We build machining cells for workshops that trim and mill large aluminium, plastic and composite parts. These parts are too big for an affordable milling machine. Our dealers install the cells and look after them with a crane and hand tools.

We need a floor-standing six-axis robotic machining arm. It must carry a small milling spindle, or a heavier tool of the customer's own, all round its base. Chips and coolant mist are always present. The spindle has an 80 mm round body, 2.2 kW, a 12 mm cutter and water cooling at 3 bar. Its supply and hoses must follow the tool through its working movements. If a drive runs away, the three large movements must be stopped by something solid. The controller has its own cabinet and is not part of this order.

| Need | Target or limit |
|---|---|
| Volume | 1,200 a year |
| Payload | 165 kg, centred on the tool axis up to 150 mm beyond the tool face |
| Reach, centre of base to wrist centre | at least 2.3 m |
| Working directions | every bearing round the base |
| Speed | large axes at least 90°/s, wrist axes 130°/s |
| Wrist, hoses fitted | tilt at least 110° each way, with a full turn of the tool at any tilt |
| Repeatability | ±0.25 mm |
| Mass with spindle | at most 1,400 kg |
| Floor space for the foot and its sockets | 0.9 × 1.2 m |
| Supply | three-phase 200 V, 5 kVA over a working cycle |
| Protection of motors, plugs and gears | IP54 |
| Tool face | ISO 9409-1-125-6-M10 |
| Works cost without controller | at most €30,000 |

---

**Holding 165 kg at full stretch**

Reach and payload settle most of this arm. I put the shoulder 285 mm ahead of the vertical axis and 650 mm up, with a 1,150 mm lower arm. The forearm line runs 250 mm above the elbow and is 1,225 mm long to the wrist centre. With the lower arm 76° forward, reach is 285 + 1,150 sin 76° + √(250² + 1,225²) = 2,651 mm.

I call the axes S (turn), L (shoulder), U (elbow), R (forearm roll), B (wrist tilt) and T (tool turn). At full stretch I estimate that arm and payload ask 8.6 kN m of L. A 4.4 kW servo through 210:1 gives 28.4 × 210 × 0.85 = 5,070 N m continuously. Without help, L needs a motor 1.7 times larger, and a third motor size in the product.

A counterweight on a 0.5 m tail would have to weigh 5,500 / (9.81 × 0.5 × sin 76°), or about 1,150 kg. That breaks the mass limit. A gas cylinder is lighter, but dealers would have to keep it charged. I choose two nested steel springs in a drum behind the shoulder, pulling on a lug 240 mm from the axis. Together they give 66 N/mm: 8.3 kN with the arm upright and 23.1 kN at full lean. There the lever is 238 mm, so they carry 5.5 kN m. The wire sees about 580 MPa in torsion, or 670 with curvature; its fatigue life is still to be worked out. The price is a tail that sweeps nearly 0.8 m behind the S axis.

| Axis | Static need, N m | Motor through gearing | Reducer rating |
|---|---|---|---|
| L | 4,750 (estimate, arm part-way forward, load 300 mm out) | 5,070 | 7,000 |
| U | 3,560 | 4,470 | 3,700 |
| R, B | about 690 | 950, 1,280 | 1,200, 1,000 |
| T | none on its axis | 610 | 500 |

U's figure is 1,619 N × 1.644 m for the payload plus about 0.9 kN m of own weight. Only 4% is in hand, so U governs everything beyond the elbow. T could hold the full payload 500 / 1,619 = 0.31 m off its axis.

S carries no weight but must swing it. I estimate 2,600 kg m² at full reach, so its 7,750 N m peak gives 3 rad/s² and full speed in about 0.65 s. Its main bearing also sees up to 20 kN m of tilting when L drives at its peak. That figure goes on the reducer's order drawing.

**A full turn with the cables inside**

If the S motor stood on the axis, the cables would have to wrap round the outside. I set it 150 mm off centre, driving a hollow reducer through 24 and 96 teeth. A fixed steel tube of 100 mm bore takes cables and hoses up the middle. They twist 180° over about 300 mm, so I specify loose fine-stranded cores in slit conduit.

A fixed stop would cost the full turn. A 64 mm pad meeting a 40 mm post at 330 mm radius leaves only 342°. So the post slides 60 mm each way in a slotted cover, and S stops at ±181.4°. L and U have padded pins too. L's sees (12.67 + 4.75) / 0.284 = 61 kN. An overrun at full speed should bend the pin, which is replaced, and spare the castings, but their strength against that bending force isn't worked out yet.

**A wrist without motors**

Moving the B and T motors out to the wrist would put 21 kg at 1.25 m, or 260 N m on U, which has about 140 to spare. Dropping the drive tubes gives back only 6 kg halfway along. So all three 1.8 kW motors stay behind the elbow, where they also lie away from the chips.

R turns the forearm through a hollow reducer. Two concentric tubes inside it drive B and T. The T tube, 22 mm across, turns at 40 × 57 = 2,280 rpm, and I estimate that it whirls near 3,100. It stays that short because the wrist's nose shaft reaches back 170 mm to meet it. Mitre gears turn the corners, and three spur gears carry T's drive along one cheek of the tilting hand. The wrist is coupled, so the controller must move B and T to turn R alone.

Every spur pair ahead of a reducer has its play divided by that reducer. T has the longest train. I allow 0.03° there, which is 0.10 mm at a cutter tip 193 mm off its axis.

**Iron behind the elbow, aluminium ahead**

At 1,200 a year sand-casting patterns pay, while dies for pieces this size do not. Welded frames would need jigs and stress relief. Cored castings bring in the cable rooms and bosses, in return for 2° of draft and 3 mm of stock on machined faces.

The base is grey iron. The turret, lower arm and balancer housing are ductile iron. Even with the full 18 kN m of L's peak and the springs, the lower arm's narrow hollow end sees about 40 MPa, so stiffness sets its section. A boxed brace joins the shoulder ring to the turret deck against twist.

From the elbow on, the castings are A356. In iron the forearm casting would weigh about 38 kg instead of 14, and that alone would use up U's margin. The aluminium section, 170 mm across with a 10 mm wall at the narrowest, sees about 50 MPa at U's 9,250 N m peak.

Gears are hobbed from 16MnCr5 and case-hardened, and the two gear shafts start as forgings. Tubes have broached spline sockets. Shafts, pins and housings are turned. Flat covers and brackets are laser-cut, and folded where needed. The acetal guide bush is turned, the spindle's clamp milled, the springs coiled and shot-peened, and the gaskets die-cut.

I buy the motors, the reducers with their bearings and seals, the mitre gears and the spindle. Two motor sizes, three of each, keep purchasing and dealers' spares simple.

**Leads, hoses and the dealer's hands**

Plugs enter a cast box behind the foot, with water and air on a separate plate at the side. The wrist motors' leads run up the outside of the lower arm and arch over the elbow. The spindle's conduit stands in a loop behind the elbow, slides through a guide as R turns, is clamped on the forearm, and hangs in an S to a bent neck on the tool.

Assembly goes upward: base, S reducer, turret, L reducer, lower arm, then the balancer. The balancer's springs are closed on the bench by a ram through the lid, and the lid then holds them. With plain screws it could be undone by hand, and would be thrown off with about 8 kN. So the hexagons of its eight M12 screws shear off when tightened and leave smooth heads, and dealers change the balancer whole. The U reducer, elbow, R reducer, gear shafts and wrist motors follow. The forearm points straight up while the tubes go in, and the bench-built wrist closes it. The harness is then laid into open clamps, and the plates in the base go on last. Each axis has a grease nipple, a drain and a pair of 6 mm holes for a pin that sets its zero.

**Against the brief**

- Volume: sand casting, hobbing and laser cutting suit 1,200 a year.
- Payload: to be tested. By calculation every drive holds it, but U has only 4% in hand, and its own weight is an estimate. The finished parts must be weighed: above 1.04 kN m U needs a larger reducer.
- Reach: met, 2,651 mm against 2,300.
- Every bearing: met, ±180° working.
- Speed: to be tested under full load. The gearing allows 110°/s on S, L and U, and 150°/s or more on the wrist, with L's motor at 3,850 of its 4,000 rpm. But lifting the full load at 90°/s can ask 4,750 × 1.57 / 0.85 = 8.8 kW of that 4.4 kW motor for a moment. Its torque curve must show 26.6 N m at 3,150 rpm, or L needs a larger motor.
- Wrist with hoses: **missed**. B tilts 130° each way, but past 80° the conduit's neck meets the forearm over up to 85° of each tool turn. Past 115° the strut does too. Only the cell's program prevents this. At the ends of travel the conduit also bends to 35–45 mm radius, which shortens its life. Before release the neck and the conduit's path must be changed to keep off the forearm for a full tool turn at any tilt up to 110° each way, without such tight bends. The model still has the present neck and conduit path.
- Repeatability: to be tested. T's play takes 0.10 mm. I estimate that 500 N sideways at the tool moves it 0.17 mm through the turret, but this spindle cuts with about 0.87 / 0.006 = 145 N. The reducers' lost motion must still be added: 0.005° at S is 0.23 mm at full reach.
- Mass: met. I budget 1,115 kg, and heavy castings could bring it to about 1,230, of 1,400 allowed.
- Floor space: met, 770 × 1,030 mm to the socket faces, within 900 × 1,200.
- Supply: 200 V met, 5 kVA to be tested. At rated torque and full speed L's motor gives 28.4 × 403 rad/s = 11.4 kW for a moment. The mean over a working cycle has to be calculated.
- IP54: **missed** inside the base, elsewhere to be tested. Motors, outer plugs and gear rooms are sealed, while the base is open to the floor so that it drains. The encoder board's plugs and the sockets' backs stand in it and need a sealed cover, which isn't drawn yet.
- Tool face and spindle: met, with six M10 on 125 mm, an 80 mm body, 2.2 kW and a 12 mm cutter. The water circuit is to be tested at 3 bar.
- Solid stops: fitted on S, L and U; an overrun at full speed is to be tested.
- Cost: not costed. Shared motors, the spring balancer, sand castings and flat laser-cut covers serve it. Quotes must be added up against the €30,000.
- Crane and hand tools: to be tried. Foot, turret and lower arm have threads for lifting gear, but the foot's two brackets must still be designed.

design.py (build123d, millimetres) builds the pieces and their assembly, and ends with product, the parts list, where each made piece names the folder of its shop programs. Its other words: bodies: what moves as one, the first standing still; joins: how the copies of a body hold; joints: a tree, each at 0 in the pose drawn; loops: pins that close a linkage; couples: gears, screws, belts and cables; followers: pushed along until they touch; springs: their two ends; order: each copy with the way it comes from, and how far; show: about six seconds of the product at work; stands: false if it is held, hung or bolted down; mounted: what a wall, door or bench holds; pushed: stays until it is moved on; yearly: how many are made in a year; spec: the ratings, loads, sizes and flows of such a product; drives: what moves each axis; tools: tool points with their payload; harnesses: wires and cables with their ends, holds and runs, cut to length; tolerances: datums, sizes and fits that matter, by piece. Part 1 of 5:

FILE: design.py
"""Six-axis machining arm of 165 kg payload, with its milling spindle."""
import math
from collections import namedtuple
from functools import cache

from build123d import *

# ---------------------------------------------------------------- axes and pose
SHOULDER_FORWARD, SHOULDER_HEIGHT = 285, 650
LOWER_ARM = 1150
ELBOW_OFFSET, FOREARM = 250, 1225
WRIST = 250
LEAN = 6  # lower arm, forward from upright
PITCH = 38  # forearm, down from level
BEND = 90 - PITCH  # the flange looks straight down

# Link frames: X forward, Y to the robot's left, Z up.
BASE_FRAME = Rot(0, 0, -90)
SHOULDER = (SHOULDER_FORWARD, 0, SHOULDER_HEIGHT)
ARM_FRAME = BASE_FRAME * Pos(SHOULDER) * Rot(0, LEAN, 0)
ELBOW_FRAME = ARM_FRAME * Pos(0, 0, LOWER_ARM) * Rot(0, PITCH - LEAN, 0) * Pos(0, 0, ELBOW_OFFSET)
WRIST_FRAME = ELBOW_FRAME * Pos(FOREARM, 0, 0)
HAND_FRAME = WRIST_FRAME * Rot(0, BEND, 0)

# ---------------------------------------------------------------- shop sizes
STOCK = 3  # left on cast faces that are machined
DRAFT = 2
LEAD_IN = 0.8
SLIP, LARGE_SLIP, MILLED_SLIP = 0.04, 0.08, 0.1  # off the diameter of a turned spigot, of one over 300 across, and of a milled one
PRESS, BUSH_PRESS, TUBE_PRESS, PIN_PRESS = 0.025, 0.05, 0.09, 0.06  # on the diameter of a bearing housing, a bush, a cable tube, a trunnion
PITCHES = {3: 0.5, 4: 0.7, 5: 0.8, 6: 1, 8: 1.25, 10: 1.5, 12: 1.75, 14: 2, 16: 2, 20: 2.5}
CLEARANCE = {3: 3.4, 4: 4.5, 5: 5.5, 6: 6.6, 8: 9, 10: 11, 12: 13.5, 16: 17.5}
COUNTERBORE = {5: 10, 6: 11, 8: 15, 10: 18, 12: 20, 16: 26}
WASHERS = {8: (8.4, 16, 1.6), 10: (10.5, 20, 2), 12: (13, 24, 2.5)}  # ISO 7089, where the heads of joint screws bear on aluminium
BUSH_PLAY = 0.09  # in a bush as it comes; pressing it in takes 0.04 of this
BACKLASH, SPLINE_BACKLASH = 0.05, 0.02  # off the teeth of each gear, and of a splined shaft; the gears lie before the reducers, so that a pair's play is 0.002 degrees or less at its axis
GROOVES = {3: (4, 2.3), 2: (2.65, 1.5)}  # width and depth by the O-ring's cord, which is squeezed by a quarter
WAYS = {"+X": (1, 0, 0), "-X": (-1, 0, 0), "+Y": (0, 1, 0), "-Y": (0, -1, 0), "+Z": (0, 0, 1), "-Z": (0, 0, -1)}

# Machined features. out: the way the face looks; at: a point of that face.
Facing = namedtuple("Facing", "out at d inner rise", defaults=(0, STOCK + 1))
Flat = namedtuple("Flat", "out at size rise", defaults=(STOCK + 1,))
Boring = namedtuple("Boring", "out at d depth rough", defaults=(2 * STOCK,))  # rough: how much smaller it comes
Spigot = namedtuple("Spigot", "out at d height")
Drilled = namedtuple("Drilled", "out points d depth sink sink_d", defaults=(0, 0))
Tapped = namedtuple("Tapped", "out points d depth through fine spare", defaults=(False, None, 3))  # fine: the pitch, if not coarse; spare: pitches drilled deeper
Reamed = namedtuple("Reamed", "out points d depth")
Channel = namedtuple("Channel", "out at path cord", defaults=(3,))  # for an O-ring that is laid along the rim of the sketch path()
Gear = namedtuple("Gear", "module teeth z0 z1 angle backlash", defaults=(20, BACKLASH))
Key = namedtuple("Key", "width height length sunk")  # DIN 6885 A
Bearing = namedtuple("Bearing", "bore outside width")
Ring = namedtuple("Ring", "bore cord")  # O-ring
Circlip = namedtuple("Circlip", "seat groove thick width")  # DIN 471 on a shaft, DIN 472 in a bore


def facing(out, at=(0, 0, 0)):
    """The plane through a point whose normal is the named way."""
    return Plane(origin=at, x_dir=(0, 1, 0) if out[1] == "X" else (1, 0, 0), z_dir=WAYS[out])


def along(out, at=(0, 0, 0), spin=0):
    """The place of a round piece whose own Z points the named way."""
    return Location(facing(out, at)) * Rot(0, 0, spin)


def polar(radius, angle):
    return radius * math.cos(math.radians(angle)), radius * math.sin(math.radians(angle))


def spots(out, at, places):
    """Points of the face through at, from their places on it."""
    return tuple(tuple(facing(out, at).from_local_coords(place)) for place in places)


def circle(out, at, d, count, start=0):
    return spots(out, at, [polar(d / 2, start + 360 * k / count) for k in range(count)])


def corners(width, height):
    return [(u * width / 2, v * height / 2) for u, v in ((1, 1), (-1, 1), (-1, -1), (1, -1))]


def shifted(points, out, distance):
    return tuple(tuple(Vector(point) + Vector(WAYS[out]) * distance) for point in points)


def passing(tapped, thickness, sink=0):
    """The clearance holes, through that thickness, for screws that go into these tapped holes."""
    return Drilled(tapped.out, shifted(tapped.points, tapped.out, thickness), CLEARANCE[tapped.d], thickness, sink, COUNTERBORE.get(tapped.d, 0))


def on_washers(holes, thickness):
    """The same holes, as deep as they are with washers on them."""
    return holes._replace(points=shifted(holes.points, holes.out, thickness), depth=holes.depth + thickness)


def moved(holes, place):
    """The same holes, seen from the piece that stands at this place."""
    back = place.inverse()
    way = (back * Pos(WAYS[holes.out])).position - back.position
    out = max(WAYS, key=lambda name: way.dot(Vector(WAYS[name])))
    return holes._replace(out=out, points=tuple(tuple((back * Pos(point)).position) for point in holes.points))


def heads(holes):
    """The places of the screws that stand in these holes."""
    return [along(holes.out, point) * Pos(0, 0, -getattr(holes, "sink", 0)) for point in holes.points]


# ---------------------------------------------------------------- features
def outline(points, plane=Plane.XY):
    """A sketch through corners (u, v) or (u, v, radius)."""
    with BuildSketch(plane) as sketch:
        Polygon(*[point[:2] for point in points], align=None)
        for point in points:
            if len(point) > 2 and point[2]:
                fillet(sketch.vertices().sort_by_distance((*point[:2], 0))[0], point[2])
    return sketch.sketch


def hull(discs, plane=Plane.XY):
    """A sketch of the belt round discs (u, v, radius), given anticlockwise."""
    ends = []
    for (u0, v0, r0), (u1, v1, r1) in zip(discs, discs[1:] + discs[:1]):
        angle = math.degrees(math.atan2(v1 - v0, u1 - u0) - math.acos((r0 - r1) / math.hypot(u1 - u0, v1 - v0)))
        ends.append((angle, Vector(u0, v0) + Vector(polar(r0, angle)), Vector(u1, v1) + Vector(polar(r1, angle))))
    with BuildSketch(plane) as sketch:
        with BuildLine():
            for (u, v, radius), (before, _, arrive), (after, leave, reach) in zip(discs, ends[-1:] + ends, ends):
                ThreePointArc(arrive, Vector(u, v) + Vector(polar(radius, before + (after - before) % 360 / 2)), leave)
                Line(leave, reach)
        make_face()
    return sketch.sketch


def turned(profile, plane=Plane.XY, mode=Mode.ADD, arc=360):
    """Revolves corners (radius, height) or (radius, height, fillet) about the plane's normal."""
    section = outline(profile, Plane(plane.origin, plane.x_dir, plane.x_dir.cross(plane.z_dir)))
    revolve(section, Axis(plane.origin, plane.z_dir), arc, mode=mode)


def sleeve(inner, outer, z0, z1, edge=0):
    """The profile of a ring between two diameters, its outer edges chamfered."""
    rim = [(outer / 2 - edge, z0), (outer / 2, z0 + edge), (outer / 2, z1 - edge), (outer / 2 - edge, z1)] if edge else [(outer / 2, z0), (outer / 2, z1)]
    return [(inner / 2, z0), *rim, (inner / 2, z1)]


def raised(sketch, height, taper=DRAFT, mode=Mode.ADD):
    """Extrudes a sketch along its normal, with draft."""
    extrude(sketch, height, taper=taper, mode=mode)


def blend(part, radius):
    """Fillets the edges that the last feature made where it met the others."""
    fillet(part.edges(Select.NEW), radius)


def pitch_of(taps):
    return taps.fine or PITCHES[taps.d]


def tap_drill(taps):
    return round(taps.d - pitch_of(taps) + 0.01, 1)


def hole_profile(cut):
    if isinstance(cut, Tapped):
        core, floor = tap_drill(cut) / 2, -cut.depth - cut.spare * pitch_of(cut)
        tip = [(0, -cut.depth)] if cut.through else [(core, -cut.depth), (core, floor), (0, floor - 0.36 * core)]
        return [(0, 0), (cut.d / 2, 0), (cut.d / 2, -cut.depth), *tip]
    if getattr(cut, "sink", 0):
        return [(0, 0), (cut.sink_d / 2, 0), (cut.sink_d / 2, -cut.sink), (cut.d / 2, -cut.sink), (cut.d / 2, -cut.depth), (0, -cut.depth)]
    return sleeve(0, cut.d, -cut.depth, 0)


def cutter(cut):
    """The solids that a machined feature takes away."""
    with BuildPart() as tool:
        if isinstance(cut, Facing):
            turned(sleeve(cut.inner, cut.d, 0, cut.rise))
        elif isinstance(cut, Flat):
            raised(outline([(*corner, 10) for corner in corners(*cut.size)]), cut.rise, 0)
        elif isinstance(cut, Boring):
            turned([(0, 0), (cut.d / 2 + LEAD_IN, 0), (cut.d / 2, -LEAD_IN), (cut.d / 2, -cut.depth), (0, -cut.depth)])
        elif isinstance(cut, Spigot):
            r, h = cut.d / 2, cut.height
            turned([(r, 0), (r + STOCK + 2, 0), (r + STOCK + 2, h), (r - LEAD_IN, h), (r, h - LEAD_IN)])
        elif isinstance(cut, Channel):
            width, depth = GROOVES[cut.cord]
            rim = cut.path().face().outer_wire()
            extrude(Face(rim.offset_2d(width / 2), [rim.offset_2d(-width / 2)]), depth, dir=(0, 0, -1))
        else:
            turned(hole_profile(cut))
    return [along(cut.out, point) * tool.part.solid() for point in (cut.points if hasattr(cut, "points") else [cut.at])]


def machine(*cuts):
    """Takes machined features out of the part in hand: faces, then seats, then holes."""
    for kinds in ((Facing, Flat), (Boring, Spigot, Channel), (Drilled, Tapped, Reamed)):
        if solids := [solid for cut in cuts if isinstance(cut, kinds) for solid in cutter(cut)]:
            add(solids, mode=Mode.SUBTRACT)


def tooth(gear, backlash, grow=0):
    """Root, start, middle and tip points of one flank of an involute tooth that lies on +X."""
    m, angle = gear.module, math.radians(gear.angle)
    pitch = m * gear.teeth / 2
    base, root, tip = pitch * math.cos(angle), pitch - 1.25 * m + grow, pitch + m + grow
    involute = lambda t: math.tan(t) - t
    half = lambda r: (math.pi * m / 2 - backlash) / 2 / pitch + involute(angle) - involute(math.acos(min(base / r, 1)))
    start = max(base, root)
    return [(r, math.degrees(half(r))) for r in (root, start, (start + tip) / 2, tip)]


def toothed(gear):
    """The section of a spur gear or an involute spline."""
    root, start, middle, tip = tooth(gear, gear.backlash)
    step = 360 / gear.teeth
    at = lambda point, side, turn=0: (*polar(point[0], turn * step + side * point[1]), gear.z0)
    with BuildLine() as one:
        for side in (-1, 1):
            ThreePointArc(at(start, side), at(middle, side), at(tip, side))
            if start != root:
                Line(at(root, side), at(start, side))
        ThreePointArc(at(tip, -1), at(tip, 0), at(tip, 1))
        ThreePointArc(at(root, 1), at(root, 0, 0.5), at(root, -1, 1))
    return Face(Wire([edge.rotate(Axis.Z, k * step) for k in range(gear.teeth) for edge in one.edges()]))


def tip_radius(gear):
    return gear.module * (gear.teeth / 2 + 1)


def root_radius(gear):
    return gear.module * (gear.teeth / 2 - 1.25)


def cut_teeth(gear):
    """Takes the gaps out of a blank that is turned to the tip circle."""
    rim = Wire.make_circle(tip_radius(gear) + 1, Plane.XY.offset(gear.z0))
    extrude(Face(rim, [toothed(gear).outer_wire()]), gear.z1 - gear.z0, dir=(0, 0, 1), mode=Mode.SUBTRACT)


def meshing(teeth, spin, toward, mate_teeth):
    """The spin of a gear that lies toward that angle from its mate, which has these teeth and this spin."""
    return toward + 180 - (180 - teeth * (toward - spin)) / mate_teeth


def keyway_top(key, bore):
    return bore / 2 + key.height - key.sunk + 0.3


def cut_keyway(key, bore, z0, z1):
    half = key.width / 2 + 0.01
    raised(outline([(0, -half), (keyway_top(key, bore), -half), (keyway_top(key, bore), half), (0, half)], Plane.XY.offset(z0)), z1 - z0, 0, Mode.SUBTRACT)


def key_place(key, shaft, z):
    return Location(Plane((shaft / 2 - key.sunk, 0, z), (0, 0, 1), (1, 0, 0)))


def cut_key_seat(key, shaft, z):
    with BuildSketch(Plane(key_place(key, shaft, z))) as seat:
        SlotOverall(key.length, key.width)
    extrude(seat.sketch, key.height, mode=Mode.SUBTRACT)


def cut_groove(ring, plane):
    """The groove for an O-ring, in a face that looks along the plane's normal."""
    width, depth = GROOVES[ring.cord]
    turned(sleeve(ring.bore + ring.cord - width, ring.bore + ring.cord + width, -depth, 0), plane, Mode.SUBTRACT)


def ring_groove(ring, r, z):
    """The corners of the groove for an O-ring round a shaft of radius r, from z upward."""
    top = z + GROOVES[ring.cord][0]
    return [(r, z), (ring.bore / 2, z), (ring.bore / 2, top), (r, top)]


def clip_groove(clip, r, z, way=1):
    """The corners of a circlip's groove in a seat of radius r, in the order of a profile: from the face z that it holds, up or down."""
    low, high = sorted((z, z + way * (clip.thick + (0.1 if clip.thick < 2 else 0.15))))
    return [(r, low), (clip.groove / 2, low), (clip.groove / 2, high), (r, high)][::1 if clip.groove < clip.seat else -1]


# ---------------------------------------------------------------- standard parts
@cache
def make_screw(d, length):
    """ISO 4762."""
    head = {3: 5.5, 4: 7, 5: 8.5, 6: 10, 8: 13, 10: 16, 12: 18, 16: 24}[d] / 2
    socket = {3: 2.5, 4: 3, 5: 4, 6: 5, 8: 6, 10: 8, 12: 10, 16: 14}[d]
    with BuildPart() as screw:
        turned([(0, -length), (d / 2 - 0.4, -length), (d / 2, 0.4 - length), (d / 2, 0), (head, 0), (head, 0.9 * d), (head - 0.1 * d, d), (0, d)])
        with BuildSketch(Plane.XY.offset(d)):
            RegularPolygon(socket / 2, 6, major_radius=False)
        extrude(amount=-0.55 * d, mode=Mode.SUBTRACT)
    return screw.part


@cache
def make_shear_screw(d, length):
    """As it stays when its hexagon has sheared off: no tool grips the head."""
    with BuildPart() as screw:
        turned([(0, -length), (d / 2 - 0.4, -length), (d / 2, 0.4 - length), (d / 2, 0), (0.875 * d, 0), (0.875 * d, 0.12 * d), (d / 2, 0.55 * d), (0, 0.55 * d)])
    return screw.part


@cache
def make_ring(inner, outer, height):
    """A washer, dowel, bush or lip seal."""
    with BuildPart() as ring:
        turned(sleeve(inner, outer, 0, height, min(0.5, height / 8)))
    return ring.part


@cache
def make_o_ring(ring):
    with BuildPart() as seal:
        Torus((ring.bore + ring.cord) / 2, ring.cord / 2)
    return seal.part


def in_groove(ring, out, at):
    return along(out, at) * Pos(0, 0, -GROOVES[ring.cord][1] / 2) * make_o_ring(ring)


def round_shaft(ring, z):
    return Pos(0, 0, z + GROOVES[ring.cord][0] / 2) * make_o_ring(ring)


@cache
def make_laid_ring(channel):
    rim = channel.path().face().outer_wire()
    with BuildPart() as seal:
        with BuildSketch(Plane(rim @ 0, z_dir=rim % 0)):
            Circle(channel.cord / 2)
        sweep(path=rim)
    return seal.part


def in_channel(channel):
    return along(channel.out, channel.at) * Pos(0, 0, -GROOVES[channel.cord][1] / 2) * make_laid_ring(channel)


@cache
def make_circlip(clip):
    far = clip.groove + math.copysign(2 * clip.width, clip.seat - clip.groove)
    with BuildPart() as ring:
        turned(sleeve(*sorted((clip.groove, far)), 0, clip.thick), arc=335)
    return ring.part


def circlip(clip, z, way=1):
    """In its groove, against the face z."""
    return Pos(0, 0, z if way > 0 else z - clip.thick) * make_circlip(clip)


def race(bearing):
    return bearing.bore + 0.32 * (bearing.outside - bearing.bore)


def raceway(bearing, play=0):
    r, w = race(bearing) / 2 + play, bearing.width
    return [(r, 0.25 * w + play), (r - 1.2, 0.35 * w + play), (r - 1.2, 0.65 * w - play), (r, 0.75 * w - play)]


@cache
def make_inner_ring(bearing):
    with BuildPart() as ring:
        r, w = bearing.bore / 2, bearing.width
        turned([(r, 0.5), (r + 0.5, 0), (race(bearing) / 2, 0), *raceway(bearing), (race(bearing) / 2, w), (r + 0.5, w), (r, w - 0.5)])
    return ring.part


@cache
def make_outer_ring(bearing):
    """With its balls or rollers, which stand back from both faces."""
    inner, rim, r, w = race(bearing) / 2 + 0.03, bearing.outside / 2 - 0.14 * (bearing.outside - bearing.bore), bearing.outside / 2, bearing.width
    with BuildPart() as ring:
        turned([(inner, 0.6), (rim, 0.6), (rim, 0), (r - 0.5, 0), (r, 0.5), (r, w - 0.5), (r - 0.5, w), (rim, w), (rim, w - 0.6), (inner, w - 0.6), *raceway(bearing, 0.03)[::-1]])
    return ring.part


def journal(bearing):
    return bearing.bore / 2 + (0.006 if bearing.bore > 15 else 0.005)


def housed(bearing):
    return bearing.outside / 2 - 0.006


@cache
def make_key(key):
    with BuildPart() as bar:
        with BuildSketch():
            SlotOverall(key.length, key.width)
        extrude(amount=key.height)
    return bar.part


@cache
def make_locknut(d, outside, height):
    """With four slots for a hook spanner; its own grub screw locks it on the thread."""
    with BuildPart() as nut:
        turned(sleeve(d, outside, 0, height, 1))
        with PolarLocations(outside / 2, 4):
            Box(4, 4, 3 * height, mode=Mode.SUBTRACT)
    return nut.part


@cache
def make_nut(d, flats, height):
    with BuildPart() as nut:
        with BuildSketch():
            RegularPolygon(flats / 2, 6, major_radius=False)
            Circle(d / 2, mode=Mode.SUBTRACT)
        extrude(amount=height)
    return nut.part


SET_SCREW, SET_SCREW_LENGTH, DOG = 6, 30, (4, 3)


@cache
def make_set_screw():
    """ISO 4028, standing on its dog point."""
    with BuildPart() as screw:
        turned([(0, 0), (DOG[0] / 2, 0), (DOG[0] / 2, DOG[1]), (SET_SCREW / 2, DOG[1]), (SET_SCREW / 2, SET_SCREW_LENGTH), (0, SET_SCREW_LENGTH)])
        with BuildSketch(Plane.XY.offset(SET_SCREW_LENGTH)):
            RegularPolygon(1.5, 6, major_radius=False)
        extrude(amount=-3.5, mode=Mode.SUBTRACT)
    return screw.part


LOCKING_NUTS = {5: (8, 4.7, 6.2)}  # ISO 7040: across the flats, height of the hexagon, height in all


@cache
def make_locking_nut(d):
    flats, hexagon, height = LOCKING_NUTS[d]
    with BuildPart() as nut:
        add(make_nut(d, flats, hexagon))
        turned([(d / 2, hexagon), (0.47 * flats, hexagon), (0.4 * flats, height), (d / 2, height)])
    return nut.part


GREASE_THREAD, GREASE_PITCH, GREASE_LENGTH = 8, 1, 8


def grease_port(out, at, wall):
    """For a nipple or a drain plug. Each axis has its nipple on one side of the reducer and its drain on the other, so that fresh grease drives the old out."""
    return Tapped(out, (at,), GREASE_THREAD, wall, True, GREASE_PITCH)


def zero_hole(out, at, depth):
    """With an axis at its zero, a pin of 6 passes through such a hole in one link into that of the next, and the encoder is set"""
    return Reamed(out, (at,), 6, depth)


def past_zero_pin(hole, thickness):
    """Lets that pin through a reducer's flange."""
    return Drilled(hole.out, shifted(hole.points, hole.out, -hole.depth), CLEARANCE[hole.d], thickness)


@cache
def make_grease_nipple():
    """DIN 71412 A."""
    with BuildPart() as nipple:
        turned([(0, -GREASE_LENGTH), (GREASE_THREAD / 2, -GREASE_LENGTH), (GREASE_THREAD / 2, 0), (2.4, 0), (2.4, 6), (3.3, 8), (2, 10), (0, 10)])
        with BuildSketch():
            RegularPolygon(5, 6, major_radius=False)
        extrude(amount=4)
    return nipple.part


@cache
def make_plug(d, length, socket):
    """DIN 906: it seals by its taper thread, and lies flush."""
    with BuildPart() as plug:
        turned(sleeve(0, d, -length, 0, 0.5))
        with BuildSketch():
            RegularPolygon(socket / 2, 6, major_radius=False)
        extrude(amount=-length / 2, mode=Mode.SUBTRACT)
    return plug.part


Clamp = namedtuple("Clamp", "bore group width height spacing grip")  # DIN 3015-1, with two M6 screws, for the harness
CLAMP_GROUPS = {3: (50, 36, 33, 29), 4: (59, 42, 40, 34), 5: (71, 58, 52, 49)}


def clamp_of(bore, group):
    return Clamp(bore, group, *CLAMP_GROUPS[group])


def clamp_taps(clamp, out, at, spin=0):
    """The bundle runs along the face's second axis, turned by spin."""
    return Tapped(out, circle(out, at, clamp.spacing, 2, spin), 6, 13)


def through_clamp(clamp, taps):
    return passing(taps, clamp.height, clamp.height - clamp.grip)


@cache
def make_clamp(clamp):
    r = clamp.bore / 2
    with BuildPart() as block:
        raised(outline([(*corner, 7) for corner in corners(clamp.width, 30)]), clamp.height, 0)
        turned([(0, -15), (r + 2, -15), (r, -12), (r, 12), (r + 2, 15), (0, 15)], facing("+Y", (0, 0, clamp.height / 2)), Mode.SUBTRACT)
        machine(through_clamp(clamp, clamp_taps(clamp, "+Z", (0, 0, 0))))
    return block.part


GLAND_THREAD, GLAND_PITCH, GLAND_LENGTH, GLAND_HEIGHT = 40, 1.5, 16, 30


@cache
def make_gland(bore):
    """Screws onto a tube that ends at Z = 0, and grips the conduit by its ribs."""
    r = GLAND_THREAD / 2
    with BuildPart() as gland:
        turned([(r, -GLAND_LENGTH), (r + 4, -GLAND_LENGTH), (r + 5, 0), (r + 4, GLAND_HEIGHT, 3), (bore / 2 + 1, GLAND_HEIGHT), (bore / 2, GLAND_HEIGHT - 3), (bore / 2, 0), (r, 0)])
    return gland.part


# ---------------------------------------------------------------- servo motors, each with its brake and absolute encoder
Motor = namedtuple("Motor", "side pilot screw circle flange shaft reach shoulder key tap stator brake length ring plug aside")
LARGE_MOTOR = Motor(180, 114.3, 12, 200, 18, 35, 79, 19, Key(10, 8, 50, 5), 12, 190, 250, 298, Ring(118, 3), 40, 0)
SMALL_MOTOR = Motor(130, 110, 8, 145, 12, 24, 55, 12, Key(8, 7, 32, 4), 10, 126, 150, 182, Ring(114, 3), 26, -18)
PILOT_HEIGHT = 5
Socket = namedtuple("Socket", "at d")


def motor_sockets(motor):
    """One for power and brake, and one for the encoder; both look along +X."""
    half = motor.side / 2
    return Socket((half + 20, motor.aside, motor.stator - 10 - motor.plug / 2), motor.plug), Socket((half - 6, motor.aside, motor.length - 21), 19)


def motor_taps(motor, out, at, depth, spin=0):
    """Blind, since grease stands behind them."""
    return Tapped(out, circle(out, at, motor.circle, 4, 45 + spin), motor.screw, depth, spare=1.6)


def rotor_core(motor, play=0):
    r, core = motor.shaft / 2 + play, motor.side / 4 + 20 * play
    return [(r, 25 - play), (core, 25 - play), (core, motor.stator - 25 + play), (r, motor.stator - 25 + play), (r, motor.length - 30 + play), (0, motor.length - 30 + play)]


@cache
def make_motor(motor):
    half = motor.side / 2
    with BuildPart() as case:
        with BuildSketch():
            RectangleRounded(motor.side, motor.side, motor.side / 14)
        extrude(amount=motor.flange)
        for z0, z1, inset in ((motor.flange, motor.stator - 45, 2), (motor.stator - 45, motor.stator, 0)):
            with BuildSketch(Plane.XY.offset(z0)) as frame:
                Rectangle(motor.side - 2 * inset, motor.side - 2 * inset)
                chamfer(frame.vertices(), motor.side * 0.3 - inset)
                fillet(frame.vertices(), 12)
            extrude(amount=z1 - z0)
        turned([(0, motor.stator), (half - 6, motor.stator), (half - 6, motor.brake, 8), (half - 26, motor.brake), (half - 28, motor.length, 10), (0, motor.length)])
        turned(sleeve(0, motor.pilot - SLIP, -PILOT_HEIGHT, 1, 0.5))
        for socket in motor_sockets(motor):
            x, y, z = socket.at
            raised(outline([(*corner, 3) for corner in corners(socket.d + 12, socket.d + 12)], facing("+X", (half - 36, y, z))), x - half + 22, 0)
            turned(sleeve(0, socket.d, -15, 0), facing("+X", socket.at))
        turned([(0, -PILOT_HEIGHT), (motor.shaft / 2 + 0.05, -PILOT_HEIGHT), *rotor_core(motor, 0.05)], mode=Mode.SUBTRACT)
        machine(passing(motor_taps(motor, "+Z", (0, 0, 0), 0), motor.flange))
        cut_groove(motor.ring, facing("-Z"))
    return case.part


def shaft_tap(motor):
    return Tapped("-Z", ((0, 0, -motor.reach),), motor.tap, 2.2 * motor.tap)


def motor_key_at(motor):
    return -motor.reach + 4 + motor.key.length / 2


@cache
def make_rotor(motor):
    r = motor.shaft / 2
    with BuildPart() as rotor:
        turned([(0, -motor.reach), (r - 1, -motor.reach), (r, 1 - motor.reach), (r, -motor.shoulder), (r + 4, -motor.shoulder), (r + 4, -PILOT_HEIGHT - 1), (r, -PILOT_HEIGHT - 1), *rotor_core(motor)])
        cut_key_seat(motor.key, motor.shaft, motor_key_at(motor))
        machine(shaft_tap(motor))
    return rotor.part


# ---------------------------------------------------------------- stops of S, L and U
# Each stands a degree or two beyond the range. The L drive's peak and the arm's weight together press on one with 60 kN: 360 MPa in its stem, 170 in its neck.
# An overrun at full speed bends the pin, which spares the castings, and it is then replaced.
STOP_LENGTH, STOP_STEM, STOP_COLLAR, STOP_PAD = 80, 40, (64, 22), 64
STOP_SCREW, STOP_PITCH, STOP_NECK, STOP_THREAD = 36, 2, 32.8, (-3.2, -35)
STOP_PIN = [(0, STOP_THREAD[1]), (STOP_SCREW / 2 - 1.5, STOP_THREAD[1]), (STOP_SCREW / 2, STOP_THREAD[1] + 1.5), (STOP_SCREW / 2, STOP_THREAD[0]), (STOP_NECK / 2, STOP_THREAD[0]), (STOP_NECK / 2, 0),
            (STOP_COLLAR[0] / 2, 0), (STOP_COLLAR[0] / 2, STOP_COLLAR[1]), (STOP_STEM / 2, STOP_COLLAR[1]), (STOP_STEM / 2, STOP_LENGTH - 2), (STOP_STEM / 2 - 2, STOP_LENGTH), (0, STOP_LENGTH)]
STOP_FLATS = [Flat(out, (0, y, STOP_COLLAR[1] / 2), (70, STOP_COLLAR[1] + 0.02), 10) for out, y in (("+Y", 27.5), ("-Y", -27.5))]


def stop_tap(out, at, through=False):
    return Tapped(out, (at,), STOP_SCREW, 40 if through else 39, through, STOP_PITCH, 1.6)


@cache
def make_stop_pin():
    return plain_turned(STOP_PIN, *STOP_FLATS)


# The turret's pin meets a dog that slides in the base, and pushes it to the end of its slot: so S makes a whole turn, and no more.
S_STOP_RADIUS, SLIDER_TRAVEL, SLIDER_FOOT, SLIDER_HEIGHT, SLIDER_PLAY = 330, 60, (64, 12), 112, 0.3
SLIDER_COVER, SLIDER_COVER_THICK = (112, 216), 15
STOP_DOG = [(0, 0), (SLIDER_FOOT[0] / 2 - 1, 0), (SLIDER_FOOT[0] / 2, 1), (SLIDER_FOOT[0] / 2, SLIDER_FOOT[1]), (STOP_STEM / 2, SLIDER_FOOT[1]), (STOP_STEM / 2, SLIDER_HEIGHT - 2), (STOP_STEM / 2 - 2, SLIDER_HEIGHT), (0, SLIDER_HEIGHT)]


@cache
def make_stop_dog():
    return plain_turned(STOP_DOG)


def dog_cover_outline():
    with BuildSketch() as sketch:
        RectangleRounded(*SLIDER_COVER, 10)
        SlotCenterToCenter(2 * SLIDER_TRAVEL, STOP_STEM + 2 * SLIDER_PLAY, 90, mode=Mode.SUBTRACT)
    return sketch.sketch


def make_dog_cover():
    return make_cover(dog_cover_outline, (moved(DOG_COVER_HOLES, Pos(SLIDER_AT)),), SLIDER_COVER_THICK)


# ---------------------------------------------------------------- base and S axis
FOOT_SIDE, FOOT_TOP, FOOT_PAD, FOOT_RELIEF = 770, 32, 170, 6
BASE_TOP, BASE_DECK = 190, 158
BOX_BACK, BOX_FRONT, BOX_WIDTH, BOX_WALL = -600, -380, 500, 12  # the connector box, which stands out behind the foot
BOX_NECK, BOX_MIDDLE, BOX_FLOOR = 290, 100, 30  # the neck joins it to the body
BOX_WINDOW = (230, 110)
HATCH_AT, HATCH, HATCH_COVER = (BOX_BACK + 133, 0, 180), (208, 184), (238, 236)  # over the board, the battery and the harness's clamp
EARTH_AT, EARTH_LEDGE = (BOX_BACK + 43, 78, 168), 30  # in a corner of the hatch
HOSE_PORT_AT, HOSE_WINDOW, UNION_PLATE = (0, -312, 72), (108, 36), (146, 64)  # water and air come in here, away from the electrics
SLIDER_AT = (S_STOP_RADIUS, 0, BASE_TOP)
SLIDER_FLOOR = BASE_TOP - SLIDER_FOOT[1] - SLIDER_PLAY
BASE_CLAMP, BASE_CLAMP_AT = clamp_of(28, 4), (BOX_BACK + 198, 0, BOX_FLOOR)
S_CASE, S_FLANGE, S_FLANGE_THICK, S_CASE_TOP, S_SPIGOT = 450, 510, 25, 305, 10
S_CARRIER, S_FACE, S_HOLLOW = 400, 322, 138
TUBE, TUBE_BORE, TUBE_TOP = 110, 100, 366
S_PINION, S_WHEEL = Gear(2.5, 24, 0, 24), Gear(2.5, 96, 300, 320)
S_MOTOR_ANGLE, S_MOTOR_SPIN, S_MOTOR_SEAT = 146, 155, 378
S_MOTOR_AT = (*polar(S_PINION.module * (S_PINION.teeth + S_WHEEL.teeth) / 2, S_MOTOR_ANGLE), S_MOTOR_SEAT)
S_SEAL, S_CASE_RING, S_CARRIER_RING, TUBE_RING, TUBE_RING_AT = Bearing(TUBE, 130, 12), Ring(455, 3), Ring(380, 3), Ring(107, 2), BASE_DECK + 8

ANCHORS = Drilled("+Z", spots("+Z", (0, 0, FOOT_TOP), corners(690, 560) + corners(560, 690)), 22, FOOT_TOP)
S_CASE_TAPS = Tapped("+Z", circle("+Z", (0, 0, BASE_TOP), 480, 18, 10), 12, 24)
PLATE_TAPS = Tapped("-X", spots("-X", (BOX_BACK, 0, BOX_MIDDLE), [*corners(256, 136), (0, 68), (0, -68)]), 6, 12)
HATCH_TAPS = Tapped("+Z", spots("+Z", HATCH_AT, [*corners(184, 212), (0, 106), (0, -106)]), 6, 12, spare=1.6)
EARTH_TAP = Tapped("+Z", (EARTH_AT,), 6, 17, True)
UNION_PLATE_TAPS = Tapped("-Y", spots("-Y", HOSE_PORT_AT, corners(128, 44)), 6, 12)
DOG_COVER_TAPS = Tapped("+Z", spots("+Z", SLIDER_AT, [*corners(90, 150), (45, 0), (-45, 0)]), 12, 22, spare=1.6)
DOG_COVER_HOLES = passing(DOG_COVER_TAPS, SLIDER_COVER_THICK)
BASE_CLAMP_TAPS = clamp_taps(BASE_CLAMP, "+Z", BASE_CLAMP_AT, 90)
SHIPPING_TAPS = Tapped("+Z", spots("+Z", (0, 0, FOOT_TOP), corners(300, 700)), 20, FOOT_TOP - FOOT_RELIEF, True)  # for the two brackets by which crane or fork lifts the robot
S_DRAIN = grease_port("-Y", (42, -258, BASE_TOP - S_SPIGOT - 2), 43)
FOOT_PADS = corners(FOOT_SIDE - FOOT_PAD, FOOT_SIDE - FOOT_PAD)
BASE_CUTS = [
    *[Flat("-Z", (x, y, 0), (FOOT_PAD + 10, FOOT_PAD + 10)) for x, y in FOOT_PADS],
    *[Facing("+Z", point, 46, 0, STOCK + 3) for point in ANCHORS.points + SHIPPING_TAPS.points], ANCHORS, SHIPPING_TAPS,
    Reamed("+Z", spots("+Z", (0, 0, FOOT_TOP + 2), [(0, 355), (0, -355)]), 16, FOOT_TOP + 2),
    Facing("+Z", (0, 0, BASE_TOP), 530, S_CASE - 12),
    Boring("+Z", (0, 0, BASE_TOP), S_CASE, S_SPIGOT + 2),
    Boring("+Z", (0, 0, BASE_TOP - S_SPIGOT - 4), TUBE, BASE_TOP - S_SPIGOT - 4 - BASE_DECK + 1),
    Flat("+Z", HATCH_AT, (HATCH_COVER[0] + 4, HATCH_COVER[1] + 4)), Facing("+Z", EARTH_AT, 24), HATCH_TAPS, EARTH_TAP,
    Flat("+Z", SLIDER_AT, (SLIDER_COVER[0] + 18, SLIDER_COVER[1] + 18)), Flat("+Z", (S_STOP_RADIUS, 0, SLIDER_FLOOR), (SLIDER_FOOT[0] + 1, SLIDER_FOOT[0] + 2 * SLIDER_TRAVEL + 2), BASE_TOP - SLIDER_FLOOR + 0.5), DOG_COVER_TAPS,
    S_CASE_TAPS, BASE_CLAMP_TAPS, PLATE_TAPS, UNION_PLATE_TAPS, S_DRAIN]


@cache
def base_blank():
    top, floor = BASE_TOP + STOCK, BASE_TOP - S_SPIGOT - 4
    with BuildPart() as base:
        raised(outline([(*corner, 50) for corner in corners(FOOT_SIDE, FOOT_SIDE)], Plane.XY.offset(FOOT_RELIEF)), FOOT_TOP + 2 - FOOT_RELIEF)
        turned([(0, FOOT_TOP), (305, FOOT_TOP), (262, 140, 60), (260, top), (S_CASE / 2 - STOCK, top), (S_CASE / 2 - STOCK - 0.5, floor), (0, floor)])
        blend(base, 12)
        for x, y in FOOT_PADS:
            raised(outline([(*corner, 48) for corner in corners(FOOT_PAD - 4, FOOT_PAD - 4)], facing("-Z", (x, y, FOOT_RELIEF))), FOOT_RELIEF + STOCK)
        for angle in (45, 135, 225, 315):
            plane = Plane((0, 0, FOOT_TOP), (*polar(1, angle), 0))
            loft([outline([(200, -11), (450, -11, 10), (450, 11, 10), (200, 11)], plane), outline([(200, -7), (256, -7, 6), (256, 7, 6), (200, 7)], plane.offset(120))])
        half = [(-215, BOX_NECK / 2 + 6), (BOX_FRONT, BOX_NECK / 2 + 6, 12), (BOX_FRONT, BOX_WIDTH / 2 + 6, 16), (BOX_BACK - 9, BOX_WIDTH / 2 + 6, 12)]
        raised(outline([*half, *[(x, -y, *radius) for x, y, *radius in half[::-1]]], Plane.XY.offset(FOOT_RELIEF)), 2 * BOX_MIDDLE - 24)
        raised(outline(corners(2 * BOX_WIDTH, 4 * BOX_MIDDLE), facing("-X", (BOX_BACK, 0, BOX_MIDDLE))), 20, 0, Mode.SUBTRACT)
        # Bosses for the hoses' plate and for the stop dog
        side, front = UNION_PLATE[0] / 2 + 7, S_STOP_RADIUS + SLIDER_COVER[0] / 2 + 9
        raised(outline([(-side, HOSE_PORT_AT[1] - 6, 6), (side, HOSE_PORT_AT[1] - 6, 6), (side, -240), (-side, -240)], Plane.XY.offset(FOOT_TOP)), HOSE_PORT_AT[2] + UNION_PLATE[1] / 2 + 2 - FOOT_TOP)
        raised(outline(corners(2 * UNION_PLATE[0], 100), facing("-Y", (*HOSE_PORT_AT[:2], FOOT_TOP + 52))), 10, 0, Mode.SUBTRACT)
        side = SLIDER_COVER[1] / 2 + 8
        raised(outline([(222, -side), (front, -side, 18), (front, side, 18), (222, side)], Plane.XY.offset(FOOT_RELIEF)), top - FOOT_RELIEF)
    return base.part


@cache
def base_room():
    width, height = BOX_WINDOW
    with BuildPart() as room:
        turned([(0, -40), (292, -40), (292, FOOT_RELIEF + 14), (246, 128, 30), (214, 148, 10), (208, BASE_DECK, 8), (TUBE / 2 - STOCK, BASE_DECK), (TUBE / 2 - STOCK, BASE_TOP + 10), (TUBE / 2 - STOCK - 4, BASE_TOP + 45), (0, BASE_TOP + 45)])
        raised(outline([(*corner, 20) for corner in corners(width, height)], facing("+X", (BOX_BACK - 30, 0, BOX_MIDDLE))), 60, 0)
        ceiling = HATCH_AT[2] - 17
        raised(outline([(*corner, 20) for corner in corners(BOX_NECK - 2 * BOX_WALL, ceiling - BOX_FLOOR)], facing("+X", (BOX_BACK + 20, 0, (ceiling + BOX_FLOOR) / 2))), -215 - BOX_BACK, 0)
        for side in (1, -1):
            wing = [(x, side * y, 12) for x, y in ((BOX_BACK + BOX_WALL, 138), (BOX_FRONT - BOX_WALL - 6, 138), (BOX_FRONT - BOX_WALL - 6, BOX_WIDTH / 2 - BOX_WALL), (BOX_BACK + BOX_WALL, BOX_WIDTH / 2 - BOX_WALL))]
            raised(outline(wing[::side], Plane.XY.offset(FOOT_RELIEF + BOX_WALL)), HATCH_AT[2] - FOOT_RELIEF - 2 * BOX_WALL, 0)
        raised(outline([(*corner, 12) for corner in corners(BOX_WIDTH - 4 * BOX_WALL, ceiling - BOX_FLOOR)], facing("+X", (BOX_BACK + 20, 0, (ceiling + BOX_FLOOR) / 2))), BOX_FRONT - BOX_BACK - 44, 0)
        raised(outline([(*corner, 12) for corner in corners(*HOSE_WINDOW)], facing("+Y", shifted((HOSE_PORT_AT,), "-Y", 30)[0])), 110, 0)
        side = SLIDER_COVER[1] / 2 - 10
        raised(outline([(303, -30), (379, -30), (379, FOOT_RELIEF), (374, 162, 10), (252, 162, 10), (262, 134, 20), (303, 30, 30)], facing("-Y", (0, side, 0))), 2 * side, 0)
        raised(outline([(*corner, 12) for corner in corners(*HATCH)], facing("+Z", (*HATCH_AT[:2], HATCH_AT[2] - 20))), 46)
        raised(outline([(*corner, 6) for corner in corners(EARTH_LEDGE + 10, EARTH_LEDGE + 10)], facing("+Z", (EARTH_AT[0] - 10, EARTH_AT[1] + 10, EARTH_AT[2] - 16))), 18, 0, Mode.SUBTRACT)
    return room.part


def casting(blank, room, cuts):
    """A casting as it leaves the machines: its blank, less its cored room, less what is machined."""
    with BuildPart() as piece:
        add(blank)
        if room:
            add(room, mode=Mode.SUBTRACT)
        machine(*cuts)
    return piece.part


@cache
def make_base():
    return casting(base_blank(), base_room(), BASE_CUTS)


TURRET_SCREW_ANGLES = [S_MOTOR_ANGLE + 60 + 120 * group + 13 * k for group in range(3) for k in (-1.5, -0.5, 0.5, 1.5)]
S_CARRIER_TAPS = Tapped("+Z", spots("+Z", (0, 0, S_FACE), [polar(172, angle) for angle in TURRET_SCREW_ANGLES]), 16, 28)
S_CASE_HOLES = passing(S_CASE_TAPS, S_FLANGE_THICK)
S_GEAR_FLOOR, S_ZERO_AT = S_WHEEL.z0 - 4, polar(212, 290)


@cache
def make_s_case():
    r, flange = S_CASE / 2, BASE_TOP + S_FLANGE_THICK
    with BuildPart() as case:
        turned([(S_CARRIER / 2 + 0.1, BASE_TOP - S_SPIGOT), (r - 1, BASE_TOP - S_SPIGOT), (r - LARGE_SLIP / 2, BASE_TOP - S_SPIGOT + 1), (r - LARGE_SLIP / 2, BASE_TOP), (S_FLANGE / 2, BASE_TOP), (S_FLANGE / 2, flange, 2),
                (r, flange, 3), (r, S_CASE_TOP, 3), (S_CARRIER / 2 + 0.1, S_CASE_TOP)])
        machine(S_CASE_HOLES, zero_hole("+Z", (*S_ZERO_AT, S_CASE_TOP), 10))
        cut_groove(S_CASE_RING, facing("-Z", (0, 0, BASE_TOP)))
    return case.part


@cache
def make_s_carrier():
    r, recess = S_CARRIER / 2, tip_radius(S_WHEEL) + 5
    with BuildPart() as carrier:
        turned([(S_HOLLOW / 2, BASE_TOP - 6), (r, BASE_TOP - 6), (r, S_CASE_TOP), (r - LARGE_SLIP / 2, S_CASE_TOP + 1), (r - LARGE_SLIP / 2, S_FACE - 1), (r - 1, S_FACE), (recess, S_FACE), (recess, S_GEAR_FLOOR), (S_HOLLOW / 2, S_GEAR_FLOOR)])
        turned(sleeve(0, 2 * tip_radius(S_PINION) + 8, S_GEAR_FLOOR - 22, S_FACE), facing("+Z", (*S_MOTOR_AT[:2], 0)), Mode.SUBTRACT)
        machine(S_CARRIER_TAPS)
        cut_groove(S_CARRIER_RING, facing("+Z", (0, 0, S_FACE)))
    return carrier.part


@cache
def make_s_centre_gear():
    with BuildPart() as gear:
        extrude(toothed(S_WHEEL), S_WHEEL.z1 - S_WHEEL.z0, dir=(0, 0, 1))
        turned(sleeve(0, S_HOLLOW - 0.1, BASE_TOP + 10, S_WHEEL.z0))
        turned(sleeve(0, TUBE + 4, BASE_TOP, S_FACE), mode=Mode.SUBTRACT)
    return gear.part


TUBE_SEAT = BASE_TOP - S_SPIGOT - 4
CABLE_TUBE = [(TUBE_BORE / 2 + 2, BASE_DECK), (TUBE / 2 - 1, BASE_DECK), (TUBE / 2 + TUBE_PRESS / 2, BASE_DECK + 2), *ring_groove(TUBE_RING, TUBE / 2 + TUBE_PRESS / 2, TUBE_RING_AT),
              (TUBE / 2 + TUBE_PRESS / 2, TUBE_SEAT + 1), (TUBE / 2 + 2, TUBE_SEAT + 1), (TUBE / 2 + 2, TUBE_SEAT + 8), (TUBE / 2, TUBE_SEAT + 10), (TUBE / 2, TUBE_TOP - 3), (TUBE / 2 - 1, TUBE_TOP), (TUBE_BORE / 2 + 2, TUBE_TOP), (TUBE_BORE / 2, TUBE_TOP - 2), (TUBE_BORE / 2, BASE_DECK + 2)]


def plain_turned(profile, *cuts):
    """A turned piece, with the holes that are drilled in it afterwards."""
    with BuildPart() as piece:
        turned(profile)
        machine(*cuts)
    return piece.part


@cache
def make_cable_tube():
    return plain_turned(CABLE_TUBE)


def pinion_profile(gear, motor, length):
    """Z runs from the end that the washer bears on, toward the motor."""
    r, tip, hub = motor.shaft / 2 + 0.01, tip_radius(gear), min(root_radius(gear) - 1, motor.shaft / 2 + 9)
    front = [(hub - 0.5, 0), (hub, 0.5), (hub, gear.z0)] if gear.z0 else []
    back = [(hub, gear.z1), (hub, length - 0.5), (hub - 0.5, length)] if length > gear.z1 else []
    return [(r + 0.5, 0), *front, (tip, gear.z0), (tip, gear.z1), *back, (r + 0.5, length), (r, length - 0.5), (r, 0.5)]


@cache
def make_pinion(gear, motor, length):
    with BuildPart() as pinion:
        turned(pinion_profile(gear, motor, length))
        cut_teeth(gear)
        cut_keyway(motor.key, motor.shaft, 0, length)
    return pinion.part


LARGE_PINION = (S_PINION, LARGE_MOTOR, LARGE_MOTOR.reach + 1 - LARGE_MOTOR.shoulder)


def make_large_pinion():
    return make_pinion(*LARGE_PINION)


S_PINION_END = S_MOTOR_SEAT - LARGE_MOTOR.reach - 1

# ---------------------------------------------------------------- turret and L axis
DISC, DISC_UNDER, DISC_TOP, DECK, DECK_TOP = 660, 316, 342, 540, 362
RING, RING_FACE, RING_BACK, STEP, STEP_BACK = 510, 45, 72, 430, 92
GUARD, GUARD_RIM, GUARD_BLEND, L_MOTOR_SEAT = 340, 160, 20, 88
L_CASE, L_FLANGE, L_FLANGE_THICK, L_SPIGOT, L_CARRIER, L_FACE = 390, 500, 23, 14, 330, -60
SHELF_TOP = 380  # carries the balancer
BALANCER_Y, TRUNNION_BACK, CRANK = -180, 670, 240
TRUNNION = (SHOULDER_FORWARD - TRUNNION_BACK, BALANCER_Y, SHOULDER_HEIGHT)
STAND_GAP, STAND_THICK, STAND_FOOT = 152, 36, 28
STOP_RADIUS, STOP_ANGLE, STOP_BACK = 284, -82, 84  # from upright, forward positive
BRACE_TOP, BRACE_BACK, BRACE_WALL = 470, 108, 18
BRACE_FRONT, BRACE_EAVES, BRACE_RIDGE = 274, 185, (112, 545)  # the box's lid rises from the wall's top to the ring, behind the guard


def on_shoulder(y, radius=0, angle=0):
    up, forward = polar(radius, angle)
    return SHOULDER_FORWARD + forward, y, SHOULDER_HEIGHT + up


STAND_PLACES = [Pos(TRUNNION[0], BALANCER_Y, SHELF_TOP) * Rot(0, 0, turn) * Pos(0, STAND_GAP, 0) for turn in (0, 180)]
STAND_TAPS = Tapped("+Z", tuple((x, STAND_THICK + 22, 0) for x in (-76, 76)) + ((-92, STAND_THICK / 2, 0), (92, STAND_THICK / 2, 0)), 16, 26)
SHELF_TAPS = STAND_TAPS._replace(points=tuple(tuple((place * Pos(point)).position) for place in STAND_PLACES for point in STAND_TAPS.points))
L_CASE_TAPS = Tapped("-Y", circle("-Y", on_shoulder(RING_FACE), 468, 24, 7.5), 12, 31)
L_MOTOR_TAPS = motor_taps(LARGE_MOTOR, "+Y", on_shoulder(L_MOTOR_SEAT), 15)
S_MOTOR_TAPS = motor_taps(LARGE_MOTOR, "+Z", S_MOTOR_AT, 22, S_MOTOR_SPIN)
TURRET_SEAT = DECK_TOP - 2
TURRET_HOLES = passing(S_CARRIER_TAPS, TURRET_SEAT - S_FACE)
BONDED_SEAL = (16.7, 24, 1.5)  # under each of these screws, which stand inside the carrier's O-ring; its ring bears their whole preload
L_STOP_TAP, S_STOP_TAP = stop_tap("-Y", on_shoulder(RING_FACE, STOP_RADIUS, STOP_ANGLE), True), stop_tap("-Z", (-S_STOP_RADIUS, 0, DISC_UNDER + 2))
S_GREASE = grease_port("+Z", (*polar(105, 325), TURRET_SEAT), TURRET_SEAT - S_FACE)
L_GREASE = grease_port("+Y", on_shoulder(L_MOTOR_SEAT, 118, 0), 28)
L_ZERO_RADIUS = 234
L_ZERO = zero_hole("+Y", on_shoulder(RING_BACK, L_ZERO_RADIUS, 0), RING_BACK - RING_FACE)
TURRET_HOIST_TAPS = Tapped("+Z", ((195, -80, DECK_TOP), (-290, -180, SHELF_TOP - STOCK)), 16, 24, spare=1.6)  # for eyebolts
ARM_CLAMP, MOTOR_CLAMP, LEAD_CLAMP, TOP_CLAMP = clamp_of(33.7, 5), clamp_of(25, 3), clamp_of(30, 4), clamp_of(18, 3)
TURRET_CLAMPS = [(ARM_CLAMP, (0, -256, 392), 0), (MOTOR_CLAMP, (40, 226, 404), 0)]
TURRET_CLAMP_TAPS = [clamp_taps(clamp, "+Z", at, spin) for clamp, at, spin in TURRET_CLAMPS]
TURRET_CUTS = [
    *[Flat("+Z", at, (clamp.width + 20, 42)) for clamp, at, _ in TURRET_CLAMPS], *TURRET_CLAMP_TAPS,
    Boring("-Z", (0, 0, DISC_UNDER), S_CARRIER, S_FACE - DISC_UNDER), Facing("-Z", (0, 0, S_FACE), S_CARRIER, 100),
    *[Facing("+Z", point, 32) for point in TURRET_HOLES.points + S_GREASE.points], TURRET_HOLES, S_GREASE,
    Boring("-Z", (0, 0, S_FACE), S_SEAL.outside, S_SEAL.width + 2, S_SEAL.outside - TUBE - 6),
    Facing("+Z", S_MOTOR_AT, 146, 100), *[Facing("+Z", point, 28) for point in S_MOTOR_TAPS.points], Boring("+Z", S_MOTOR_AT, LARGE_MOTOR.pilot, PILOT_HEIGHT + 2), S_MOTOR_TAPS,
    *[Flat("+Z", tuple((place * Pos(0, 37, 0)).position), (232, 92), 8) for place in STAND_PLACES], SHELF_TAPS,
    Facing("-Y", on_shoulder(RING_FACE), RING + 12, L_CASE - 12), Facing("-Y", L_STOP_TAP.points[0], 90),
    Boring("-Y", on_shoulder(RING_FACE), L_CASE, L_SPIGOT + 2), L_CASE_TAPS, L_STOP_TAP, Facing("-Z", S_STOP_TAP.points[0], 70), S_STOP_TAP,
    zero_hole("+Z", (*S_ZERO_AT, DECK_TOP), DECK_TOP - DISC_UNDER), L_ZERO, TURRET_HOIST_TAPS,
    Facing("+Y", on_shoulder(L_MOTOR_SEAT), 270, 100), Boring("+Y", on_shoulder(L_MOTOR_SEAT), LARGE_MOTOR.pilot, 28), L_MOTOR_TAPS, L_GREASE]


@cache
def shoulder_blank():
    """The ring that holds the L reducer, with the motor's guard, the stop's ear and the pedestal."""
    x, z = SHOULDER_FORWARD, SHOULDER_HEIGHT
    face, floor = RING_FACE - STOCK, RING_FACE + L_SPIGOT + 4
    plane = facing("+Y", on_shoulder(0))
    with BuildPart() as shoulder:
        turned([(0, floor), (L_CASE / 2 - STOCK - 0.5, floor), (L_CASE / 2 - STOCK, face), (RING / 2, face), (RING / 2 - 1, RING_BACK, 5), (STEP / 2, RING_BACK, 6), (STEP / 2 - 2, STEP_BACK, 8), (GUARD / 2 + 8, STEP_BACK, 10),
                (GUARD / 2 - 12, GUARD_RIM, 5), (GUARD / 2 - 27, GUARD_RIM, 5), (GUARD / 2 - 30, L_MOTOR_SEAT + 12, 4), (134, L_MOTOR_SEAT + STOCK), (0, L_MOTOR_SEAT + STOCK)], plane)
        # The guard is open toward the back, where the motor's plugs lie.
        with BuildPart(mode=Mode.SUBTRACT) as opening:
            raised(outline([(x - 20, z - 20), (x - 60, z + 230), (x - 300, z + 230), (x - 300, z - 230), (x - 130, z - 230)], facing("-Y", (0, GUARD_RIM + 1, 0))), GUARD_RIM + 1 - L_MOTOR_SEAT - 13, 8)
            fillet(opening.faces().sort_by(Axis.Y)[0].edges(), GUARD_BLEND)
        ear = [on_shoulder(0, radius, STOP_ANGLE + turn)[::2] + (r,) for radius, turn, r in ((STOP_RADIUS, 0, 34), (222, -20, 16), (222, 20, 16))]
        raised(hull(ear, facing("-Y", (0, STOP_BACK, 0))), STOP_BACK - face, 0)
        raised(outline([(80, DISC_TOP - 8), (312, DISC_TOP - 8), (330, 385, 60), (440, 462), (400, 480), (x, 432), (170, 480), (100, 490)], facing("-Y", (0, RING_BACK + 12, 0))), RING_BACK + 12 - RING_FACE - 3, 0)
        machine(Boring("+Y", on_shoulder(L_MOTOR_SEAT + 10), LARGE_MOTOR.pilot - 2 * STOCK, 40))
    return shoulder.part

def brace_side(wall):
    """The box seen from the front, less a wall under its lid."""
    eaves, ridge = (BRACE_EAVES - wall / 2, BRACE_TOP - 1 - wall), (BRACE_RIDGE[0] - wall / 2, BRACE_RIDGE[1] - wall)
    return outline([(0, DECK_TOP - 1), (DECK / 2, DECK_TOP - 1), (DECK / 2, eaves[1]), (*eaves, 40), (*ridge, 10), (0, ridge[1])], facing("+X"))


@cache
def brace_blank():
    """A rib and a lid close the front wall and the pedestal to a box. It cradles the guard, and takes the twist from the S drive and the balancer."""
    inside, height, axis = RING_BACK + 12, BRACE_RIDGE[1] - DECK_TOP + 10, facing("+Y", on_shoulder(0))
    with BuildPart() as cell:
        raised(outline([(BRACE_BACK + BRACE_WALL, inside + 1, 10), (230, inside + 1, 10), *[(*polar(242, angle), 10) for angle in (34, 49)], (BRACE_BACK + BRACE_WALL, 152, 10)], Plane.XY.offset(DECK_TOP + 1)), height, 0)
        raised(brace_side(BRACE_WALL), DECK, 0, Mode.INTERSECT)
        turned(sleeve(0, GUARD + 20, 0, BRACE_EAVES), axis, Mode.SUBTRACT)
    with BuildPart() as brace:
        raised(outline([(BRACE_BACK, RING_BACK - 2), (BRACE_FRONT, RING_BACK - 2), polar(266, 30), *[polar(258, angle) for angle in (42, 54)], (BRACE_BACK, 160, 30)], Plane.XY.offset(DECK_TOP - 1)), height, 1)
        raised(brace_side(0), DECK, 0, Mode.INTERSECT)
        turned(sleeve(0, GUARD - 44, 0, BRACE_EAVES), axis, Mode.SUBTRACT)
        add(cell.part, mode=Mode.SUBTRACT)
        raised(outline([(*corner, 16) for corner in corners(36, 48)], facing("+X", (BRACE_BACK - 1, 120, DECK_TOP + 40))), BRACE_WALL + 4, 0, Mode.SUBTRACT)
    return brace.part


@cache
def turret_blank():
    shelf_x, shelf_y = TRUNNION[0], STAND_GAP + 84
    with BuildPart() as turret:
        turned([(TUBE / 2 + 5, DISC_UNDER), (DISC / 2, DISC_UNDER), (DISC / 2 - 1, DISC_TOP, 8), (DECK / 2 + 22, DISC_TOP, 6), (DECK / 2 + 18, DECK_TOP, 8), (TUBE / 2 + 7, DECK_TOP)])
        # Shelf for the balancer's stands
        raised(outline([(shelf_x - 135, BALANCER_Y - shelf_y, 24), (shelf_x + 150, BALANCER_Y - shelf_y, 40), (-50, -290, 20), (-110, -170, 30), (-205, -30, 30), (-262, BALANCER_Y + shelf_y, 20), (shelf_x - 135, BALANCER_Y + shelf_y, 24)], Plane.XY.offset(DISC_UNDER)), SHELF_TOP - 3 - DISC_UNDER)
        for place in STAND_PLACES:
            raised(outline([(*corner, 14) for corner in corners(222, 82)], Plane(place * Pos(0, 37, -4))), 4 + STOCK)
        for (x, y, _), d in ((S_MOTOR_AT, 140), *[(point, 24) for point in S_MOTOR_TAPS.points]):
            turned([(0, DECK_TOP - 2), (d / 2 + 2, DECK_TOP - 2), (d / 2, S_MOTOR_SEAT + STOCK), (0, S_MOTOR_SEAT + STOCK)], Plane((x, y, 0)))
        turned([(0, DISC_UNDER), (37, DISC_UNDER), (39, S_MOTOR_SEAT - PILOT_HEIGHT - 4), (LARGE_MOTOR.pilot / 2 - STOCK - 0.5, S_MOTOR_SEAT - PILOT_HEIGHT - 4), (LARGE_MOTOR.pilot / 2 - STOCK, S_MOTOR_SEAT + 5), (0, S_MOTOR_SEAT + 5)], facing("+Z", (*S_MOTOR_AT[:2], 0)), Mode.SUBTRACT)
        # Two curved walls with a gap between them: the front one braces the ring, the rear one guards the S motor.
        for start, arc, inner, top in ((14, 40, 250, BRACE_TOP), (94, 52, 266, 452)):
            turned([(inner - 4, DISC_TOP), (inner + 20, DISC_TOP), (inner + 15, top, 6), (inner, top, 6)], Plane((0, 0, 0), (*polar(1, start), 0)), arc=arc)
        add(brace_blank())
        for clamp, (x, y, z), _ in TURRET_CLAMPS:
            raised(outline([(*corner, 9) for corner in corners(clamp.width + 14, 36)], Plane((x, y, DECK_TOP - 1))), z + STOCK - DECK_TOP + 1)
        add(shoulder_blank())
    return turret.part


@cache
def turret_room():
    """Recesses from below, which keep the walls even."""
    r, shelf = S_CARRIER / 2 - STOCK, Plane((TRUNNION[0] - 32, BALANCER_Y, DISC_UNDER))
    with BuildPart() as room:
        turned([(0, DISC_UNDER - 30), (278, DISC_UNDER - 30), (280, DISC_UNDER), (r + 0.2, DISC_UNDER), (r, S_FACE - STOCK), (0, S_FACE - STOCK)])
        # The disc stays full under the pedestal and at the shelf's root.
        for start, arc in ((62, 100), (268, 86)):
            turned([(280, DISC_UNDER), (274, DISC_TOP - 4, 8), (224, DISC_TOP - 4, 8), (220, DISC_UNDER)], Plane((0, 0, 0), (*polar(1, start), 0)), arc=arc)
        for plane, height in ((shelf, 44), (Plane(shelf.origin, shelf.x_dir, -shelf.z_dir), 30)):
            raised(outline([(*corner, 20) for corner in corners(170, 286)], plane), height, 6)
    return room.part


@cache
def make_turret():
    return casting(turret_blank(), turret_room(), TURRET_CUTS)


L_CASE_HOLES = passing(L_CASE_TAPS, L_FLANGE_THICK)
L_CARRIER_TAPS = Tapped("-Y", circle("-Y", (0, L_FACE, 0), 260, 18, 10), 16, 32)
INPUT_SLEEVE, INPUT_STEM = 54, 36


def reducer_case(plane, spigot, flange, body, carrier, ring, *holes, wall=None):
    """A cycloidal reducer's pin ring. Z = 0 is the flange's seat; spigot, flange and body are (diameter, length)."""
    r = (spigot[0] - (LARGE_SLIP if spigot[0] > 300 else SLIP)) / 2
    with BuildPart() as case:
        turned([(carrier / 2 + 0.1, -spigot[1]), (r - 1, -spigot[1]), (r, 1 - spigot[1]), (r, 0), (flange[0] / 2, 0), (flange[0] / 2, flange[1], 1.5), (body[0] / 2 - SLIP / 2, flange[1]), (body[0] / 2 - SLIP / 2, body[1], 1.5), (carrier / 2 + 0.1, body[1])], plane)
        if wall:
            turned(wall, plane)
        machine(*holes)
        cut_groove(ring, Plane(plane.origin, plane.x_dir, -plane.z_dir))
    return case.part


def reducer_carrier(plane, d, length, pilot, *holes):
    """Z = 0 is the output face, which has a spigot; the input gear comes in from the other end."""
    r = pilot / 2 - SLIP / 2
    with BuildPart() as carrier:
        turned([(0, 6), (r - 1, 6), (r, 5), (r, 0), (d / 2, 0, 1), (d / 2, -length, 1), (INPUT_SLEEVE / 2 + 2, -length), (INPUT_SLEEVE / 2 + 2, -60), (INPUT_STEM / 2 + 0.05, -60), (INPUT_STEM / 2 + 0.05, -8), (0, -8)], plane)
        machine(*holes)
    return carrier.part


L_INPUT = L_MOTOR_SEAT - L_FACE - 10
L_DRAIN = grease_port("-Y", (0, L_FACE - 6, 0), 14)


def input_hole(length):
    """For the screw that holds an input gear on its motor's shaft."""
    depth = length - LARGE_MOTOR.reach
    return Drilled("-Z", ((0, 0, -length),), CLEARANCE[12], depth, depth - 45, COUNTERBORE[12])
